Companies and clubs order pens to engrave with a name or a few words of thanks and give away. They need a retractable ballpoint pen that looks and feels like metal: a glossy black body, mirror-bright details and an unbroken surface for the engraving. One press of the thumb puts the point out and keeps it there; the next takes it back in. The pen clips to a shirt or jacket pocket, lives there in warm and damp weather, and takes a new standard refill without tools.

The maker produces small metal and plastic goods. It has no die that pierces tube, and it can't afford fitting or adjusting by hand: every joint must close in a simple fixture.

| Need | Target or limit |
|---|---|
| Volume | 2,000,000 a year |
| Works cost, with refill | at most 1.20 euro |
| Length, point out (gift box) | at most 155 mm |
| Body diameter | 9 to 11.5 mm |
| Mass, with refill | at most 22 g |
| Engraving line, opposite the clip | at least 65 mm, unbroken |
| Refill, ISO 12757-1 type G2 | 98.1 mm long, 6.0 mm across; front section 23.2 mm long; tip 2.50 to 2.57 mm |
| Side play at the tip | at most 0.2 mm |
| Point | at least 2.5 mm out when writing, at least 0.5 mm inside when retracted |
| Thumb force for a click | at most 6.5 N |
| Hard writing | 20 N along the pen, point stays out |
| Hard thumb at the end of the press | 80 N, no damage |
| Clip | presses with at least 1 N at rest; takes a 2 mm hem without a permanent set |

**Design reasoning**

### What the paper, the thumb and the pocket ask

Three loads size the pen. Hard writing sends 20 N back through the refill into whatever holds the point out. A hard thumb sends 80 N forward once the button reaches its stop. A 2 mm hem bends the clip. As a pen leans on the paper, I also allow 10 N across the point.

The refill takes 98.1 mm of the 155 mm, so latch and button must share the rest. The 22 g limit includes a 2.5 g refill.

### A black tube with nothing cut in its bore

The barrel is drawn aluminium 6063 tube, 10.2 mm outside with a 0.55 mm wall. It is drawn to size, so neither outside nor bore is machined. Black anodising gives the engraver a dark coat to cut through. A brass barrel would feel richer, but its 1,314 mm³ would weigh 7.6 g more and take the pen to 27.5 g.

The nose has to unscrew, and a 0.5 mm pitch thread would leave only 0.28 mm of the barrel's wall. A single body with a 1.5 mm wall could carry the thread, but its 7.2 mm bore would then need boring out over its rear 38 mm to admit latch and button, and the thick wall ahead of them would add about 2 g. So a short grip is turned from the thick tube. Its 9.0 mm spigot reaches 8.8 mm into the barrel and is bonded there. The same spigot carries two chrome-plated brass rings and a black spacer, shut in between the shoulders. Bands cut through the anodising would be cheaper, but would show satin aluminium and not a mirror.

### The clip rides on the button

A clip fixed to the barrel needs slots in a long thin tube, or a band round it that breaks the black surface. I root the clip in the button instead. Only the short button shell is slotted, and the barrel keeps 81.4 mm of clear length opposite the clip.

The price is that the clip travels with each press. The barrel's rear end is therefore cut at 27 degrees. The short side leaves just over 1 mm between barrel and clip root at full stroke, while the far side keeps 5.2 mm more tube. The clip must then stay over the short side, so each piece between barrel and clip is keyed to the next.

### A latch inside a 9.1 mm bore

A pin following a heart-shaped track would also latch and release. A 1 mm pin reaching 0.8 mm into its track would bear 20 N on 0.8 mm², off the axis, and is a loose wire piece to feed by the million. I choose a rotating cam. Four fins on a rotor bear on about 1.8 mm², which is 11 MPa, spread evenly round the axis.

A fixed sleeve has eight ramps, 45 degrees apart. Every second one runs into a deep groove, the others into shallow notches. A push tube with a matching crown drives the rotor forward. Once its fins pass the sleeve's teeth they slide round to the next ramp. The refill travels 4 mm and the button 6.2 mm, which takes the fins at least 0.6 mm past the teeth. Only 0.06 mm is taken off the points, so that a rotor released early has little flat to perch on.

The sleeve is nylon, the rotor and push tube acetal: an unlike pair that runs dry. The sleeve is pressed into the barrel with 0.1 mm of interference, and two dimples staked through the barrel's wall lock and key it. The dimples bear on about 1.5 mm²: 13 MPa at 20 N, but 53 MPa if they took the 80 N alone, past the roughly 40 MPa at which damp nylon yields. The press fit has to carry most of the thumb's load.

### Two springs under one thumb

The return spring acts on the refill's shoulder. At 0.16 N/mm it gives 0.5 N retracted and 1.5 N at full stroke. When the point is latched, this spring pushes on the sleeve and no longer on the button, while the clip's foot drags on the barrel with an estimated 1.1 N. The button therefore gets its own spring: 0.156 N/mm x 13.7 mm = 2.1 N at rest and 3.1 N pressed.

The push tube's front end runs in the sleeve about 5 mm behind the clip's foot, close to the force that tilts the button. I leave it about 0.2 mm of estimated play after draft, press fit and the swelling of damp nylon.

### A clip near the limit of its strip

The clip is 0.61 mm stainless 304, 4 mm wide. Its arm has a second moment of 0.084 mm⁴, so 3EI/L³ over 31 mm gives 1.6 N/mm. It is formed 1.3 mm too deep; play takes about 0.4 mm of that and leaves roughly 1.5 N at rest. A 2 mm hem adds 2 x 1.6 N and raises this to about 4.7 N, and 4.7 x 29 x 0.40 / 0.084 = 650 MPa at the arm's root. The knee's edge may see 780 MPa. Annealed strip would yield, and at that edge so would half-hard strip with its 760 MPa proof stress. The clip must be made of a harder temper, with a proof stress well above 780 MPa, and trial folds must show that its side bends and clinched tabs don't crack.

### A nose that guides the tip

The nose cone is brass, chrome plated to match the rings. Its 2.65 mm mouth guides the refill tip. The M8.5 x 0.5 thread shares the wall: 0.85 mm stays in the grip and 0.75 mm under the nose's thread relief. An M8 x 0.75 thread would leave 0.35 mm there. The size is not a preferred one, but it joins only these two pieces.

### Making two million

The barrel is sawn, polished and anodised. Grip, rings, spacer, nose and button shell come off automatic lathes, so they are plain turned shapes with broken edges. The shell's slots are milled, as no die pierces tube here. The clip is blanked to size and folded in one stroke, with its side bends across the rolling direction and no trimming after.

Sleeve, rotor, push tube and the ABS end cap are injection moulded. Teeth and grooves open along the axis so that a core can draw them; side cores form windows, keys and barbs. The springs are coiled with closed ends. The refill is bought.

### Order of assembly

Push tube and rotor go into the sleeve from its front, and the rotor snaps past two barbs. One fixture presses this latch into the barrel by the slant and stakes the dimples. The button spring follows.

The clip's tabs pass through the shell's slots, are clinched inside and are backed by the pressed-in end cap. The finished button is pushed on until it snaps. That takes an estimated 150 N through the crowns' teeth, which should bear about 190 N, so the press is limited to 180 N. That is close to the teeth's estimated strength, which trial pressings must confirm before production.

Rings and spacer go on the grip, which is bonded in. Refill, return spring and nose close the pen.

### Check against the brief

The model that follows still has the clip in half-hard strip, and loads it with 4.5 N for the hem instead of 4.7 N. The clip can't be released until both are changed; no other piece waits for it.

- **Volume:** not shown. The processes suit it and no piece needs fitting by hand, but machine times and mould cavities have to be worked out for 2,000,000 a year.
- **Cost:** not costed; it has to be worked out against 1.20 euro before release. Uncut drawn tube, moulded latch pieces and an untrimmed clip serve it. The milled slots, turned brass nose and separate rings work against it.
- **Length and diameter:** met, 140.8 mm and 10.2 mm.
- **Mass:** met, 19.9 g.
- **Engraving line:** met, 81.4 mm.
- **Refill and tip play:** met, 0.06 to 0.13 mm after plating. The nose unscrews by hand for a new refill.
- **Point:** met, 3.1 mm out once the fins settle, and 0.8 mm inside.
- **Thumb force:** to be tested. The sum is 3.1 + 1.5 + 1.1 = 5.7 N, and a clip formed too deep adds to it.
- **Writing load:** met on bearing stress, 11 MPa at the fins and 13 MPa at the dimples, against damp nylon's 40 MPa.
- **80 N thumb:** to be tested, as it relies on the sleeve's press fit lasting. What that fit still holds after creep has to be worked out first; if it is too little, the dimples must grow.
- **Clip:** missed for the hem in half-hard strip, as 2 mm takes the knee's edge about 20 MPa past the proof stress. The force at rest is to be tested: by calculation 1.5 N, perhaps 1.3 N after the plastics creep.
- **Warm and damp weather:** not shown. The button shell has no anodising in the model and touches the stainless clip, so it needs a coat against corrosion. Samples kept warm and damp must show that the button still runs freely.

Other points to watch on first samples are the button's free run after staking, which closes the guide slightly, and sink marks in the rotor's hub.

design.py (build123d, millimetres) builds the pieces and their assembly, and ends with product, the parts list, where each made piece names the folder of its shop programs. Its other words: bodies: what moves as one, the first standing still; joins: how the copies of a body hold; joints: a tree, each at 0 in the pose drawn; flexible: thin and springy; stops: copies that meet at the end of a range; followers: pushed along until they touch; springs: their two ends; order: each copy with the way it comes from, and how far; show: about six seconds of the product at work; set: formed after fitting; bends: pressed aside as the other moves; yearly: how many are made in a year; spec: the ratings, loads, sizes and flows of such a product.

FILE: design.py
from math import acos, asin, atan2, degrees, hypot, radians, sqrt, tan

from build123d import *


# Round pieces stand along z with their front end at z = 0 and the clip's side toward +x.
# A size that ends in _AT is a distance from the ball along the pen, with the point out.

EDGE = 0.1  # broken edges
LEAD_L, LEAD_H = 0.5, 0.15  # lead-in of a seat
DRAFT = 0.5
PLAY = 0.2  # room at a catch or key for the mouldings' scatter

# Refill, ISO 12757-1 type G2, drawn without its ink, passages and vented plug
BALL_D, POINT_L, NECK_D = 1, 2.5, 2.54
REFILL_L, REFILL_D, NECK_L = 98.1, 6, 23.2
TIP_L, SHANK_L, SHANK_D, SHANK_PRESS = 9, 4, 1.6, 0.04

# Body: barrel, spacer and rings are cut from drawn tube, whose outside and bore stay as they are
BODY_D = 10.2
BARREL_WALL = 0.55
BARREL_BORE = round(BODY_D - 2 * BARREL_WALL, 2)
NOSE_AT, GRIP_AT, RING_AT = 3.2, 22.5, 43.7
RING_W, SPACER_L = 1.1, 4
BARREL_L, SLANT = 78.8, 27  # along the axis; the rear end is shortest under the clip
SPIGOT_L, SPIGOT_D = 15, BARREL_BORE - 0.1  # the grip's, through the rings and bonded into the barrel
GRIP_L, GRIP_BORE = RING_AT - GRIP_AT, 7.2  # tube with a 1.5 wall, which leaves 0.9 in the spigot
THREAD_D, THREAD_PITCH, TAPPED_L = 8.5, 0.5, 10  # M8.5 x 0.5 shares the wall between the grip and the nose's stub
CORE_D, CORE_L = THREAD_D - THREAD_PITCH, 18  # the tap's hole, drilled on to lighten the grip
DRILL_POINT = 0.5 / tan(radians(118 / 2))  # length of a drill's point, in diameters
SPACER_AT = RING_AT + RING_W
BARREL_AT = SPACER_AT + SPACER_L + RING_W
# Two dimples under the clip are staked into the cam sleeve and key it to the slant
DIMPLES_AT, DIMPLE_R, DIMPLE_H = (107.5, 112), 1.5, 0.5

# Nose cone
NOSE_L = GRIP_AT - NOSE_AT
NOSE_TIP_D, NOSE_BASE_D, NOSE_R, LIP_R = 3.4, 9.8, 100, 0.2
MOUTH_D = 2.65  # guides the G2 tip, 2.50 to 2.57, with room for the chrome
STUB_L, STUB_CHAMFER, RELIEF_W, RELIEF_D = 8, 0.5, 1.6, 7.8
POCKET_D, NOSE_BORE, NOSE_BORE_AT = 4, 6.3, 19.5  # for the spring and the G2 body
FUNNEL_L = NOSE_BORE * DRILL_POINT  # the drill's point leads the spring into its pocket

# Click latch
TEETH, FINS, LUGS = 8, 4, 2
INDEX = 360 / TEETH  # turn of the rotor at each press
RAMP, LAND = 1.6, 0.06  # rise of a tooth; what is taken off its point, too little for a fin to perch on
FIN_D, FIN_ANGLE, LUG_ANGLE, GROOVE_ANGLE = 6.6, 20, 22, 26
BACKLASH = (GROOVE_ANGLE - FIN_ANGLE) / 4  # degrees off the steep face of every tooth
TOOTH_START = GROOVE_ANGLE / 2 - BACKLASH  # every second ramp runs out into a groove
TRAVEL, STROKE = 4, 6.2  # of the refill; of the button
LATCH_AT = 105.3  # the top of the sleeve's ramps, where the fins rest in the shallow notches

# Rotor
SOCKET_D, SOCKET_L, SOCKET_LEAD = REFILL_D + 0.2, 1, 0.45  # centres the G2 tail
CUP_D, CUP_L, ROOT_R = 7.5, SOCKET_L + 0.9, 0.3
ROTOR_AT = REFILL_L - SOCKET_L
HUB_D, HUB_END = 5.2, LATCH_AT - ROTOR_AT
STEM_D, STEM_END, VENT_D = 3.2, HUB_END + 8, 1.5
DROP = 2.5  # with the refill out it falls this far, onto the sleeve's barbs; its stem stays in the push tube

# Cam sleeve: a cage round the rotor's cup in front, the cam behind it
CAM_AT, SLEEVE_END_AT = 103.6, 114.7
FIN_GROOVE_AT, LUG_GROOVE_AT = 109.7, 113.3  # the grooves' closed ends
SLEEVE_D = BARREL_BORE + 0.1  # pressed in; the bores below allow for what that closes them
CAM_MOUTH, GUIDE_MOUTH = 7.1, 5.75  # bores over the fins and over the push tube, before their draft
CAGE_D, CAGE_MOUTH, CAGE_LEAD = BARREL_BORE - 0.05, 7.9, 0.3  # it pilots the sleeve into the barrel, and the G2 tail into the rotor
BARB_H, BARB_L, BARB_W = 0.3, 1.3, 1.6  # two barbs, each before a window; the barrel keeps them from spreading
SLEEVE_AT = ROTOR_AT - DROP - BARB_L
CAGE_L, SLEEVE_L = CAM_AT - SLEEVE_AT, SLEEVE_END_AT - SLEEVE_AT

# Button
SHELL_D, SHELL_END_AT, RIM_L = 8.9, 139.5, 0.8  # the rim tapers to the cap
CAP_D, CAP_H, CAP_EDGE_R = 8.6, 1.3, 0.4
SHELL_BORE = 7.5
SHELL_AT = SLEEVE_END_AT + STROKE  # its front end stops on the sleeve
TAPER_L, TAPER_H = 5, 0.1  # keeps that end off the barrel as the clip tilts the button
PLUG_D, PLUG_L = SHELL_BORE + 0.1, 11.5  # the cap's stem, pressed into the shell
SHELL_L, CAP_AT = SHELL_END_AT - SHELL_AT, SHELL_END_AT - PLUG_L

# Push tube: its front end runs in the sleeve and guides the button close behind the clip's foot
PUSH_AT = LATCH_AT + TRAVEL - RAMP / 2 + LAND  # its crown meets the retracted rotor half way up a ramp
PUSH_L, PUSH_BORE, PUSH_FLOOR = CAP_AT - PUSH_AT, 3.55, 1
LUG_L = 3
LUG_Z = LUG_GROOVE_AT - LUG_L - PUSH_AT
KEY_D, KEY_FLATS, KEY_L, KEY_PRESS = 4.6, 3.3, 5, 0.06  # pressed into the cap, whose twist its two flats take
RIB_W = 0.4  # only four crush ribs on the key grip, as the crowns' teeth bear the force that presses it in
PRONG_L, PRONG_GAP = 4.5, 1.2  # behind the key, two prongs snap into the cap's windows
SNAP_H, SNAP_L, SNAP_W = 0.4, 1.2, 2

# Clip: x runs along the pen from the front edge of its legs, z out from the pen's axis
CLIP_AT = 134
CLIP_T, CLIP_EDGE_R = 0.61, 1.5
CLIP_W = 4
ARM_L, ARM_DEPTH, LEG_L, KNEE_R = 37, 0.8, 4.5, 2
BOW_R, BOW_X, BOW_TOP = 260, -3, 8.3
FOOT_X, FOOT_L, FOOT_R, FOOT_LEAD, TIP_Z = -31.5, 1.2, 0.8, 3, 5.5
# The foot is preloaded by 1.3: it is drawn 0.3 into the barrel, and the bow as formed adds 1
FREE_BOW_R, FOOT_SINK = 155, 0.3
TAB_X, TAB_L, TAB_H, TAB_R = 0.7, 1.8, 2.5, 0.9  # a tab on each leg, clinched outward against the shell's bore
LEG_GAP = CLIP_W - 2 * CLIP_T
FOOT_Z = sqrt(BODY_D**2 - LEG_GAP**2) / 2 - FOOT_SINK
HEEL_Z = 4  # the legs stand flat on two seats in the shell

# The shell's seats and slots, whose legs and tabs hug the land between them, and the cap's rebates under the tabs
SLOT_W = 0.8
SLOT_L, SEAT_L = TAB_L + 0.5, LEG_L + SLOT_W
SLOT_Y, LEG_Z = (LEG_GAP + SLOT_W) / 2, CLIP_AT - SHELL_AT
SLOT_Z, SEAT_Z = LEG_Z + TAB_X + TAB_L / 2, LEG_Z + LEG_L / 2
REBATE_D, REBATE_X = SHELL_BORE - 2 * CLIP_T + 0.08, 1.6

# Springs
RETURN_SPRING = {"wire": 0.3, "outer": 3.6, "active_coils": 12, "free_length": 18, "fitted_length": 11}
BUTTON_SPRING = {"wire": 0.45, "outer": 6.8, "active_coils": 9, "free_length": 27, "fitted_length": CAP_AT - SLEEVE_END_AT}
SEAT_AT = NECK_L - RETURN_SPRING["fitted_length"]

UP = (Align.CENTER, Align.CENTER, Align.MIN)


def drafted(d, length):
    """The radii and length of a cone that narrows from d by the mould's draft."""
    return d / 2, d / 2 - length * tan(radians(DRAFT)), length


def sectors(d, angle, count, start=0):
    """The section of the fins, lugs or grooves, the first of them start degrees from +x."""
    with BuildSketch() as sector:
        with BuildLine():
            arc = CenterArc((0, 0), d / 2, -angle / 2, angle)
            Polyline(arc @ 1, (0, 0), arc @ 0)
        make_face()
        Circle(STEM_D / 2, mode=Mode.SUBTRACT)
    with BuildSketch() as pattern:
        with PolarLocations(0, count, start):
            add(sector.sketch)
    return pattern.sketch


def ramp():
    """Cutter for one saw tooth: its top rises from z = 0 by RAMP through one INDEX."""
    with BuildPart() as cutter:
        with BuildLine() as path:
            Helix(pitch=TEETH * RAMP, height=RAMP * (1 + BACKLASH / INDEX), radius=HUB_D / 2)
        with BuildSketch(Plane.XZ):
            with Locations((HUB_D / 2, 0)):
                Rectangle(HUB_D - 2, RAMP + 1, align=(Align.CENTER, Align.MAX))
        sweep(path=path.line, is_frenet=True)
    return cutter.part


def make_nose_cone():
    end, neck = NOSE_L + STUB_L, NOSE_L + RELIEF_W
    with BuildPart() as nose:
        with BuildSketch(Plane.XZ) as section:
            with BuildLine():
                cone = RadiusArc((NOSE_TIP_D / 2, 0), (NOSE_BASE_D / 2, NOSE_L), -NOSE_R)
                Polyline(cone @ 1, (RELIEF_D / 2, NOSE_L), (RELIEF_D / 2, neck), (THREAD_D / 2, neck),
                         (THREAD_D / 2, end), (0, end), (0, 0), cone @ 0)
            make_face()
            fillet(section.vertices().group_by(Axis.Y)[0].sort_by(Axis.X)[-1], LIP_R)
        revolve(axis=Axis.Z)
        chamfer(nose.edges().sort_by(Axis.Z)[-1], STUB_CHAMFER)
        for d, floor_at in (MOUTH_D, NOSE_AT), (POCKET_D, SEAT_AT), (NOSE_BORE, NOSE_BORE_AT):
            with Locations((0, 0, floor_at - NOSE_AT)):
                Cylinder(d / 2, end, align=UP, mode=Mode.SUBTRACT)
        with Locations((0, 0, NOSE_BORE_AT - FUNNEL_L - NOSE_AT)):
            Cone(0, NOSE_BORE / 2, FUNNEL_L, align=UP, mode=Mode.SUBTRACT)
    return nose.part


def make_grip():
    with BuildPart() as grip:
        Cylinder(BODY_D / 2, GRIP_L, align=UP)
        chamfer(grip.edges().filter_by(GeomType.CIRCLE), EDGE)
        Cylinder(SPIGOT_D / 2, GRIP_L + SPIGOT_L, align=UP)
        chamfer(grip.edges().sort_by(Axis.Z)[-1], LEAD_H, LEAD_L, reference=grip.faces().sort_by(Axis.Z)[-1])
        Cylinder(GRIP_BORE / 2, GRIP_L + SPIGOT_L, align=UP, mode=Mode.SUBTRACT)
        Cylinder(CORE_D / 2, CORE_L, align=UP, mode=Mode.SUBTRACT)
        with Locations((0, 0, CORE_L)):
            Cone(CORE_D / 2, 0, CORE_D * DRILL_POINT, align=UP, mode=Mode.SUBTRACT)
        Cylinder(THREAD_D / 2, TAPPED_L, align=UP, mode=Mode.SUBTRACT)
        chamfer(grip.edges().group_by(Axis.Z)[0].sort_by(SortBy.RADIUS)[0], EDGE)
    return grip.part


def band(width):
    with BuildPart() as ring:
        Cylinder(BODY_D / 2, width, align=UP)
        chamfer(ring.edges().filter_by(GeomType.CIRCLE), EDGE)
        Cylinder(BARREL_BORE / 2, width, align=UP, mode=Mode.SUBTRACT)
    return ring.part


def make_trim_ring():
    return band(RING_W)


def make_spacer():
    return band(SPACER_L)


def dimples(front_at, wall):
    """The balls that the barrel's dimples are cut from, grown by a wall, for a piece that starts at front_at."""
    with BuildPart() as balls:
        with Locations([(BODY_D / 2 + DIMPLE_R - DIMPLE_H, 0, station - front_at) for station in DIMPLES_AT]):
            Sphere(DIMPLE_R + wall)
    return balls.part


def make_barrel(staked=True):
    dents, bumps = dimples(BARREL_AT, 0), dimples(BARREL_AT, BARREL_WALL)
    with BuildPart() as bore:
        Cylinder(BARREL_BORE / 2, BARREL_L + BODY_D, align=UP)
        if staked:
            add(bumps, mode=Mode.SUBTRACT)
    with BuildPart() as barrel:
        Cylinder(BODY_D / 2, BARREL_L + BODY_D, align=UP)
        add(bore.part, mode=Mode.SUBTRACT)
        split(bisect_by=Plane.XY.offset(BARREL_L).rotated((0, SLANT, 0)), keep=Keep.BOTTOM)
        if staked:
            add(dents, mode=Mode.SUBTRACT)
    return barrel.part


def make_cam_sleeve():
    teeth, cam_l = LATCH_AT - RAMP - CAM_AT, SLEEVE_END_AT - CAM_AT
    cutter, pockets = ramp(), dimples(SLEEVE_AT, BARREL_WALL)
    grooves = {FIN_GROOVE_AT: sectors(BODY_D, GROOVE_ANGLE, FINS), LUG_GROOVE_AT: sectors(BODY_D, GROOVE_ANGLE, LUGS, 90)}
    with BuildPart() as cam:
        with Locations((0, 0, teeth + LAND)):
            Cylinder(CUP_D / 2, cam_l - teeth - LAND, align=UP)
        Cone(*drafted(GUIDE_MOUTH, cam_l), align=UP, mode=Mode.SUBTRACT)
        for end_at, section in grooves.items():
            extrude(section, end_at - CAM_AT, dir=(0, 0, 1), mode=Mode.SUBTRACT)
        with Locations((0, 0, teeth)), PolarLocations(0, TEETH, TOOTH_START):
            add(cutter, mode=Mode.SUBTRACT)
    with BuildPart() as barbs:
        Cylinder(CAGE_MOUTH / 2 + CAGE_LEAD, BARB_L, align=UP)
        Cone(CAGE_MOUTH / 2 + CAGE_LEAD, CUP_D / 2 - BARB_H, BARB_L - CAGE_LEAD, align=UP, mode=Mode.SUBTRACT)
        Cylinder(CUP_D / 2 - BARB_H, BARB_L, align=UP, mode=Mode.SUBTRACT)
        Box(BODY_D, BARB_W, BARB_L, align=UP, mode=Mode.INTERSECT)
    with BuildPart() as sleeve:
        with BuildSketch(Plane.XZ):
            Polygon((0, 0), (CAGE_D / 2, 0), (CAGE_D / 2, CAGE_L), (SLEEVE_D / 2, CAGE_L + LEAD_L),
                    (SLEEVE_D / 2, SLEEVE_L), (0, SLEEVE_L), align=None)
        revolve(axis=Axis.Z)
        Cone(*drafted(CAGE_MOUTH, CAGE_L), align=UP, mode=Mode.SUBTRACT)
        chamfer(sleeve.edges().group_by(Axis.Z)[0].sort_by(SortBy.RADIUS)[0], CAGE_LEAD)
        with Locations((0, 0, CAGE_L)):
            Cone(*drafted(CAM_MOUTH, cam_l), align=UP, mode=Mode.SUBTRACT)
            add(cam.part)
        add(barbs.part)
        with Locations((0, 0, BARB_L)):
            Box(BODY_D, BARB_W, CAGE_L - BARB_L, align=UP, mode=Mode.SUBTRACT)
        add(pockets, mode=Mode.SUBTRACT)
    return sleeve.part


def make_rotor():
    cutter, fins = Rot(X=180) * ramp(), sectors(FIN_D, FIN_ANGLE, FINS)
    fin_l = HUB_END - LAND - CUP_L
    with BuildPart() as rotor:
        with BuildSketch(Plane.XY.offset(CUP_L)):
            add(fins)
        extrude(amount=fin_l)
        with Locations((0, 0, CUP_L)):
            Cone(*drafted(HUB_D, fin_l), align=UP)
        with Locations((0, 0, HUB_END)), PolarLocations(0, TEETH, TOOTH_START):
            add(cutter, mode=Mode.SUBTRACT)
        with Locations((0, 0, CUP_L)):
            Cone(*drafted(STEM_D, STEM_END - CUP_L), align=UP)
        chamfer(rotor.edges().sort_by(Axis.Z)[-1], LEAD_H)
        Cylinder(CUP_D / 2, CUP_L, align=UP)
        Cylinder(SOCKET_D / 2, SOCKET_L, align=UP, mode=Mode.SUBTRACT)
        fillet(rotor.edges().filter_by_position(Axis.Z, SOCKET_L - EDGE, SOCKET_L + EDGE), ROOT_R)
        chamfer(rotor.edges().group_by(Axis.Z)[0].sort_by(SortBy.RADIUS)[0], SOCKET_LEAD)
        Cone(*drafted(VENT_D, STEM_END), align=UP, mode=Mode.SUBTRACT)
    return rotor.part


def key_section(over):
    """The round with two flats by which the push tube sits in the cap, that much over size."""
    with BuildSketch() as key:
        Circle((KEY_D + over) / 2)
        Rectangle(SHELL_BORE, KEY_FLATS + over, mode=Mode.INTERSECT)
    return key.sketch


def make_push_tube():
    cutter, lugs = ramp(), sectors(FIN_D, LUG_ANGLE, LUGS)
    key, prongs = key_section(KEY_PRESS), key_section(-PLAY)
    with BuildSketch() as ribs:
        Rectangle(SHELL_BORE, RIB_W)
        Rectangle(RIB_W, SHELL_BORE)
        add(key, mode=Mode.INTERSECT)
    with BuildPart() as peg:
        extrude(prongs, KEY_L + PRONG_L)
        with BuildSketch(Plane.YZ):
            with Locations((0, KEY_L + PRONG_L)):
                Polygon((-KEY_FLATS / 2 - SNAP_H, 0), (KEY_FLATS / 2 + SNAP_H, 0),
                        (KEY_FLATS / 2 - LEAD_H, SNAP_L), (LEAD_H - KEY_FLATS / 2, SNAP_L), align=None)
        extrude(amount=SNAP_W / 2, both=True)
        with Locations((0, 0, KEY_L)):
            Box(SHELL_BORE, PRONG_GAP, PRONG_L + SNAP_L, align=UP, mode=Mode.SUBTRACT)
        extrude(ribs.sketch, KEY_L)
    with BuildPart() as tube:
        Cylinder(HUB_D / 2, LUG_Z + LUG_L, align=UP)
        with Locations((0, 0, -LAND)), PolarLocations(0, TEETH, TOOTH_START + INDEX / 2):
            add(cutter, mode=Mode.SUBTRACT)
        with BuildSketch(Plane.XY.offset(LUG_Z)):
            add(lugs)
        extrude(amount=LUG_L)
        with Locations((0, 0, LUG_Z + LUG_L)):
            Cone(*drafted(HUB_D, PUSH_L - LUG_Z - LUG_L), align=UP)
        Cone(*drafted(PUSH_BORE, PUSH_L - PUSH_FLOOR), align=UP, mode=Mode.SUBTRACT)
        with Locations((0, 0, PUSH_L)):
            add(peg.part)
        with Locations((0, 0, PUSH_L - PUSH_FLOOR)):
            Cone(*drafted(VENT_D, KEY_L), align=UP, mode=Mode.SUBTRACT)  # cores the key out
    return tube.part


def make_button_shell():
    with BuildPart() as shell:
        Cylinder(SHELL_D / 2, SHELL_L, align=UP)
        chamfer(shell.edges().sort_by(Axis.Z)[0], TAPER_H, TAPER_L, reference=shell.faces().sort_by(Axis.Z)[0])
        chamfer(shell.edges().sort_by(Axis.Z)[0], EDGE)
        chamfer(shell.edges().sort_by(Axis.Z)[-1], (SHELL_D - CAP_D) / 2, RIM_L, reference=shell.faces().sort_by(Axis.Z)[-1])
        Cylinder(SHELL_BORE / 2, SHELL_L, align=UP, mode=Mode.SUBTRACT)
        for floor, z, length in (HEEL_Z, SEAT_Z, SEAT_L), (0, SLOT_Z, SLOT_L):
            with BuildSketch(Plane.YZ.offset(floor)):
                with Locations((-SLOT_Y, z), (SLOT_Y, z)):
                    SlotOverall(length, SLOT_W, rotation=90)
            extrude(amount=SHELL_D, mode=Mode.SUBTRACT)
    return shell.part


def cap_socket():
    """The room in the cap for the push tube: a lead-in, the key's seat, and a drafted end for the prongs."""
    mouth, seat, end = (Rot(Z=90) * key_section(over) for over in (2 * LEAD_H, 0, -2 * (PLUG_L - KEY_L) * tan(radians(DRAFT))))
    with BuildPart() as socket:
        loft([mouth, Pos(Z=LEAD_L) * seat, Pos(Z=KEY_L) * seat, Pos(Z=PLUG_L) * end], ruled=True)
    return socket.part


def make_end_cap():
    socket = cap_socket()
    with BuildPart() as backing:
        Cylinder(REBATE_D / 2, PLUG_L, align=UP)
        chamfer(backing.edges().sort_by(Axis.Z)[0], LEAD_H, LEAD_L, reference=backing.faces().sort_by(Axis.Z)[0])
    with BuildPart() as cap:
        Cylinder(PLUG_D / 2, PLUG_L, align=UP)
        chamfer(cap.edges().sort_by(Axis.Z)[0], LEAD_H, LEAD_L, reference=cap.faces().sort_by(Axis.Z)[0])
        with Locations((0, 0, PLUG_L)):
            Cylinder(CAP_D / 2, CAP_H, align=UP)
        fillet(cap.edges().sort_by(Axis.Z)[-1], CAP_EDGE_R)
        # Two rebates take the clip's tabs: their floors wedge the tabs against the shell, their sides key the cap
        with BuildSketch():
            with Locations((REBATE_X, LEG_GAP / 2)):
                Rectangle(SHELL_D, SHELL_D, align=Align.MIN)
            mirror(about=Plane.XZ)
        extrude(amount=CLIP_AT + TAB_X + TAB_L + PLAY - CAP_AT, mode=Mode.SUBTRACT)
        add(backing.part)
        add(socket, mode=Mode.SUBTRACT)
        # Two windows take the push tube's barbs
        with Locations((0, 0, KEY_L + PRONG_L - PLAY / 2)):
            Box(SHELL_D, SNAP_W + PLAY, SNAP_L + PLAY, align=UP, mode=Mode.SUBTRACT)
    return cap.part


def clip_back(x, bow_r):
    """The height of the clip's back."""
    return BOW_TOP - bow_r + sqrt(bow_r**2 - (x - BOW_X) ** 2)


def clip_form(inset, bow_r):
    """All that lies under the clip's bowed back and spoon end, inset from its outer face."""
    bow = Axis((BOW_X, 0, BOW_TOP - bow_r), (0, 1, 0))
    front, rear = ((x - BOW_X) / bow_r for x in (CLIP_W / 2 - ARM_L, 2 * LEG_L))
    start = Plane(Location(bow.position, (0, degrees(front), 0)) * Plane.YZ.location * Pos(Y=bow_r - inset))
    with BuildPart() as form:
        with BuildSketch(start) as half:
            Rectangle(CLIP_W / 2 - inset, BOW_TOP - inset, align=(Align.MIN, Align.MAX))
            fillet(half.vertices().group_by(Axis.Y)[-1].sort_by(Axis.X)[-1], CLIP_EDGE_R - inset)
        revolve(axis=Axis(start.origin, start.y_dir), revolution_arc=180)
        with BuildSketch(start):
            add(half.sketch_local)
            mirror(about=Plane.YZ)
        revolve(axis=bow, revolution_arc=degrees(rear - front))
    return form.part

def make_clip(fitted=True):
    """As it sits on the pen, or as formed: bowed further, and with straight tabs."""
    bow_r = BOW_R if fitted else FREE_BOW_R

    def bowed(x, z):
        return x, z + clip_back(x, bow_r) - clip_back(x, BOW_R)

    def arm_edge(x):
        return x, clip_back(x, bow_r) - ARM_DEPTH

    outer, inner = clip_form(0, bow_r), clip_form(CLIP_T, bow_r)
    top, front = BOW_TOP + 1, -ARM_L - 1
    with BuildPart() as clip:
        add(outer)
        add(inner, mode=Mode.SUBTRACT)
        # The rim, from the side: foot, arm, knee and heel; the arm's edge is drawn parallel to its back
        with BuildSketch(Plane.XZ):
            with BuildLine():
                foot = FilletPolyline(bowed(front, TIP_Z), bowed(FOOT_X - FOOT_LEAD, TIP_Z), bowed(FOOT_X, FOOT_Z),
                                      bowed(FOOT_X + FOOT_L, FOOT_Z), arm_edge(FOOT_X + FOOT_L + FOOT_R), radius=FOOT_R)
                arm = RadiusArc(foot @ 1, arm_edge(-KNEE_R), bow_r - ARM_DEPTH)
                knee = JernArc(arm @ 1, arm % 1, KNEE_R, -90)
                Polyline(knee @ 1, (0, HEEL_Z), (LEG_L, HEEL_Z), (LEG_L, top), (front, top), foot @ 0)
            make_face()
        extrude(amount=CLIP_W, both=True, mode=Mode.INTERSECT)
        # The tabs, along their middle line
        with BuildSketch(Plane.YZ.offset(TAB_X)):
            y, lay_r = (CLIP_W - CLIP_T) / 2, (SHELL_BORE - CLIP_T) / 2
            splay = acos((CLIP_W / 2 + TAB_R) / (SHELL_BORE / 2 + TAB_R))
            with BuildLine() as tab:
                stem = Line((y, HEEL_Z), (y, (CLIP_W / 2 + TAB_R) * tan(splay) if fitted else HEEL_Z - TAB_H))
                if fitted:
                    bend = JernArc(stem @ 1, stem % 1, TAB_R + CLIP_T / 2, degrees(splay))
                    JernArc(bend @ 1, bend % 1, lay_r, -degrees((TAB_H - stem.length - bend.length) / lay_r))
            trace(line_width=CLIP_T)
            mirror(about=Plane.YZ)
        extrude(amount=TAB_L)
    return clip.part


def coil(spring):
    # The room that the fitted coils take
    with BuildPart() as tube:
        with BuildSketch():
            Circle(spring["outer"] / 2)
            Circle(spring["outer"] / 2 - spring["wire"], mode=Mode.SUBTRACT)
        extrude(amount=spring["fitted_length"])
    return tube.part


def make_return_spring():
    return coil(RETURN_SPRING)


def make_button_spring():
    return coil(BUTTON_SPRING)


def make_refill_tip():
    lip = BALL_D / 3
    with BuildPart() as tip:
        with BuildSketch(Plane.XZ):
            Polygon((0, lip), (BALL_D / 2, lip), (NECK_D / 2, POINT_L), (NECK_D / 2, TIP_L), (0, TIP_L), align=None)
        revolve(axis=Axis.Z)
        Sphere(BALL_D / 2, align=UP)
        with Locations((0, 0, TIP_L)):
            Cylinder((SHANK_D + SHANK_PRESS) / 2, SHANK_L, align=UP)
    return tip.part


def make_refill_tube():
    with BuildPart() as tube:
        with Locations((0, 0, NECK_L - TIP_L)):
            Cylinder(REFILL_D / 2, REFILL_L - NECK_L, align=UP)
        chamfer(tube.edges().filter_by(GeomType.CIRCLE), LEAD_L)
        Cylinder(NECK_D / 2, NECK_L - TIP_L, align=UP)
        Cylinder(SHANK_D / 2, SHANK_L, align=UP, mode=Mode.SUBTRACT)
    return tube.part


edge_y, edge_z = CLIP_W / 2 - CLIP_EDGE_R, BOW_TOP - CLIP_EDGE_R
ROLL = degrees(asin((BODY_D / 2 - CLIP_EDGE_R) / hypot(edge_y, edge_z)) - atan2(edge_y, edge_z))
LYING = Location((0, 0, BODY_D / 2), (-ROLL, 0, 0))
RADIAL = list(Vector(0, 1, 0).rotate(Axis.X, -ROLL))
FRONT, REAR = [-1, 0, 0], [1, 0, 0]


def at(station):
    """The place of a round piece whose front end lies that far behind the ball."""
    return LYING * Pos(X=station) * Plane.YZ.location


def on_axis(station):
    return [station, 0, BODY_D / 2]


if __name__ == "__main__":
    trim_ring = make_trim_ring()
    assembly = Compound(children=[
        at(BARREL_AT) * make_barrel(),  # Barrel-1
        at(GRIP_AT) * make_grip(),  # Grip-1
        *[at(station) * trim_ring for station in (RING_AT, SPACER_AT + SPACER_L)],  # Trim ring
        at(SPACER_AT) * make_spacer(),  # Spacer-1
        at(NOSE_AT) * make_nose_cone(),  # Nose cone-1
        at(SLEEVE_AT) * make_cam_sleeve(),  # Cam sleeve-1
        at(ROTOR_AT) * Rot(Z=-INDEX) * make_rotor(),  # Rotor-1
        at(PUSH_AT) * Rot(Z=90) * make_push_tube(),  # Push tube-1
        at(SHELL_AT) * make_button_shell(),  # Button shell-1
        at(CAP_AT) * make_end_cap(),  # End cap-1
        LYING * Location((CLIP_AT, 0, 0), (-90, 0, 0)) * make_clip(),  # Clip-1
        at(SEAT_AT) * make_return_spring(),  # Return spring-1
        at(SLEEVE_END_AT) * make_button_spring(),  # Button spring-1
        at(0) * make_refill_tip(),  # Refill tip-1
        at(TIP_L) * make_refill_tube(),  # Refill tube-1
    ])

REFILL = "ballpoint refill ISO 12757-1 G2, 1.0 mm ball"
product = {
    "name": "Retractable aluminium ballpoint pen",
    "yearly": 2000000,
    "pieces": {
        "Barrel": {"folder": "barrel", "material": "aluminium 6063-T6", "finish": "black anodised", "set": True},
        "Grip": {"folder": "grip", "material": "aluminium 6063-T6", "finish": "black anodised",
                 "threads": [{"male": False, "d": THREAD_D, "pitch": THREAD_PITCH, "from": [0, 0, 0], "to": [0, 0, TAPPED_L]}]},
        "Spacer": {"folder": "spacer", "material": "aluminium 6063-T6", "finish": "black anodised"},
        "Trim ring": {"folder": "trim_ring", "material": "brass C360", "finish": "chrome"},
        "Nose cone": {"folder": "nose_cone", "material": "brass C360", "finish": "chrome",
                      "threads": [{"male": True, "d": THREAD_D, "pitch": THREAD_PITCH,
                                   "from": [0, 0, NOSE_L + STUB_L], "to": [0, 0, NOSE_L + RELIEF_W]}]},
        "Cam sleeve": {"folder": "cam_sleeve", "material": "PA6", "finish": "grey plastic"},
        "Rotor": {"folder": "rotor", "material": "acetal (POM)", "finish": "white plastic"},
        "Push tube": {"folder": "push_tube", "material": "acetal (POM)", "finish": "white plastic"},
        "Button shell": {"folder": "button_shell", "material": "aluminium 6061-T6", "finish": "aluminium"},
        "End cap": {"folder": "end_cap", "material": "ABS", "finish": "black plastic"},
        # Cold-rolled half-hard strip with a proof stress of 760 MPa
        "Clip": {"folder": "clip", "material": "stainless steel 304", "finish": "polished stainless steel", "flexible": True, "set": True},
        "Return spring": {"folder": "return_spring", "material": "stainless steel 304", "finish": "stainless steel"},
        "Button spring": {"folder": "button_spring", "material": "stainless steel 304", "finish": "stainless steel"},
        "Refill tip": {"bought": REFILL, "material": "nickel silver", "finish": "nickel", "grams": 0.3},
        "Refill tube": {"bought": REFILL, "material": "PP", "finish": "white plastic", "grams": 2.2},
    },
    "bodies": {
        "body": ["Barrel-1"],
        "button": ["Push tube-1", "Button shell-1", "End cap-1", "Clip-1"],
        "refill": ["Refill tip-1", "Refill tube-1"],
        "rotor": ["Rotor-1"],
    },
    "joins": [
        ["Grip-1", "Barrel-1", "glue"],  # retaining adhesive; the rings and the spacer are shut in between the two
        ["Cam sleeve-1", "Barrel-1", "press"],
        ["Barrel-1", "Cam sleeve-1", "stake"],  # two dimples in its pockets, against thumb, writing load and twist
        ["Clip-1", "Button shell-1", "stake"],  # the clinched tabs
        ["End cap-1", "Button shell-1", "press"],
        ["Push tube-1", "End cap-1", "press"],
        ["Push tube-1", "End cap-1", "snap"],
        ["Refill tip-1", "Refill tube-1", "press"],  # as sold
    ],
    "joints": [
        {"name": "press", "type": "slide", "on": "body", "moves": "button", "at": on_axis(SHELL_AT), "axis": FRONT, "range": [0, STROKE]},
        # The button drives the refill past its latch by STROKE - TRAVEL at most
        {"name": "point", "type": "slide", "on": "body", "moves": "refill", "at": on_axis(NOSE_AT), "axis": FRONT, "range": [-TRAVEL, DROP]},
        {"name": "index", "type": "hinge", "on": "refill", "moves": "rotor", "at": on_axis(LATCH_AT), "axis": REAR},
    ],
    "stops": [
        {"joint": "press", "at": 0, "between": ["Push tube-1", "Cam sleeve-1"]},
        {"joint": "press", "at": STROKE, "between": ["Button shell-1", "Cam sleeve-1"]},
        {"joint": "point", "at": DROP, "between": ["Rotor-1", "Cam sleeve-1"]},
    ],
    "followers": [  # the return spring presses the rotor on the ramps, which turn it until a steep face stops it
        {"joint": "point", "between": ["Rotor-1", "Push tube-1", "Cam sleeve-1"], "toward": -1},
        {"joint": "index", "between": ["Rotor-1", "Push tube-1", "Cam sleeve-1"], "toward": 1, "runs_on": INDEX},
    ],
    "bends": [["Clip-1", "Barrel-1"]],
    "springs": [
        {"copy": "Return spring-1", "from": ["body", on_axis(SEAT_AT)], "to": ["refill", on_axis(NECK_L)]},
        {"copy": "Button spring-1", "from": ["body", on_axis(SLEEVE_END_AT)], "to": ["button", on_axis(CAP_AT)]},
    ],
    "order": [
        {"put": ["Barrel-1"]},
        {"group": "latch", "steps": [
            {"put": ["Cam sleeve-1"]},
            {"put": ["Push tube-1"], "from": FRONT, "travel": 50},
            {"put": ["Rotor-1"], "from": FRONT, "travel": 25}]},  # its cup snaps past the sleeve's barbs
        # One fixture holds the barrel by its slant and the latch by its key, presses it to depth and stakes the dimples
        {"put": ["@latch"], "from": REAR, "travel": 45},
        {"put": ["Button spring-1"], "from": REAR, "travel": 30},
        {"group": "button", "steps": [
            {"put": ["Button shell-1"]},
            {"put": ["Clip-1"], "from": RADIAL, "travel": 5},  # then a mandrel in the shell clinches its tabs
            {"put": ["End cap-1"], "from": REAR, "travel": 15}]},
        # A mandrel backs rotor and push tube while the button is pressed on, and the clip's foot is lifted over the slant
        {"put": ["@button"], "from": REAR, "travel": 45},
        {"group": "grip", "steps": [
            {"put": ["Grip-1"]},
            {"put": ["Trim ring-1"], "from": REAR, "travel": 20},
            {"put": ["Spacer-1"], "from": REAR, "travel": 20},
            {"put": ["Trim ring-2"], "from": REAR, "travel": 20}]},
        {"put": ["@grip"], "from": FRONT, "travel": 20},
        {"put": ["Refill tip-1", "Refill tube-1"], "from": FRONT, "travel": 80},
        {"put": ["Return spring-1"], "from": FRONT, "travel": 25},
        {"put": ["Nose cone-1"], "from": FRONT, "travel": 35},
    ],
    "show": [
        {"move": {"press": STROKE}, "seconds": 1.3},
        {"move": {"press": 0}, "seconds": 1.7},
        {"move": {"press": STROKE}, "seconds": 1.7},
        {"move": {"press": 0}, "seconds": 1.3},
    ],
    "spec": {
        "size": [141, None, None],
        "grams": 19.9,
        "loads": [  # hard writing, a thumb, and a 2 mm hem under the clip
            {"on": "Refill tip-1", "newtons": 20, "way": REAR, "at": on_axis(0)},
            {"joint": "press", "newtons": 80},
            {"on": "Clip-1", "newtons": 4.5, "way": RADIAL, "at": list((LYING * Pos(CLIP_AT + FOOT_X, FOOT_Z)).position)}],
    },
}
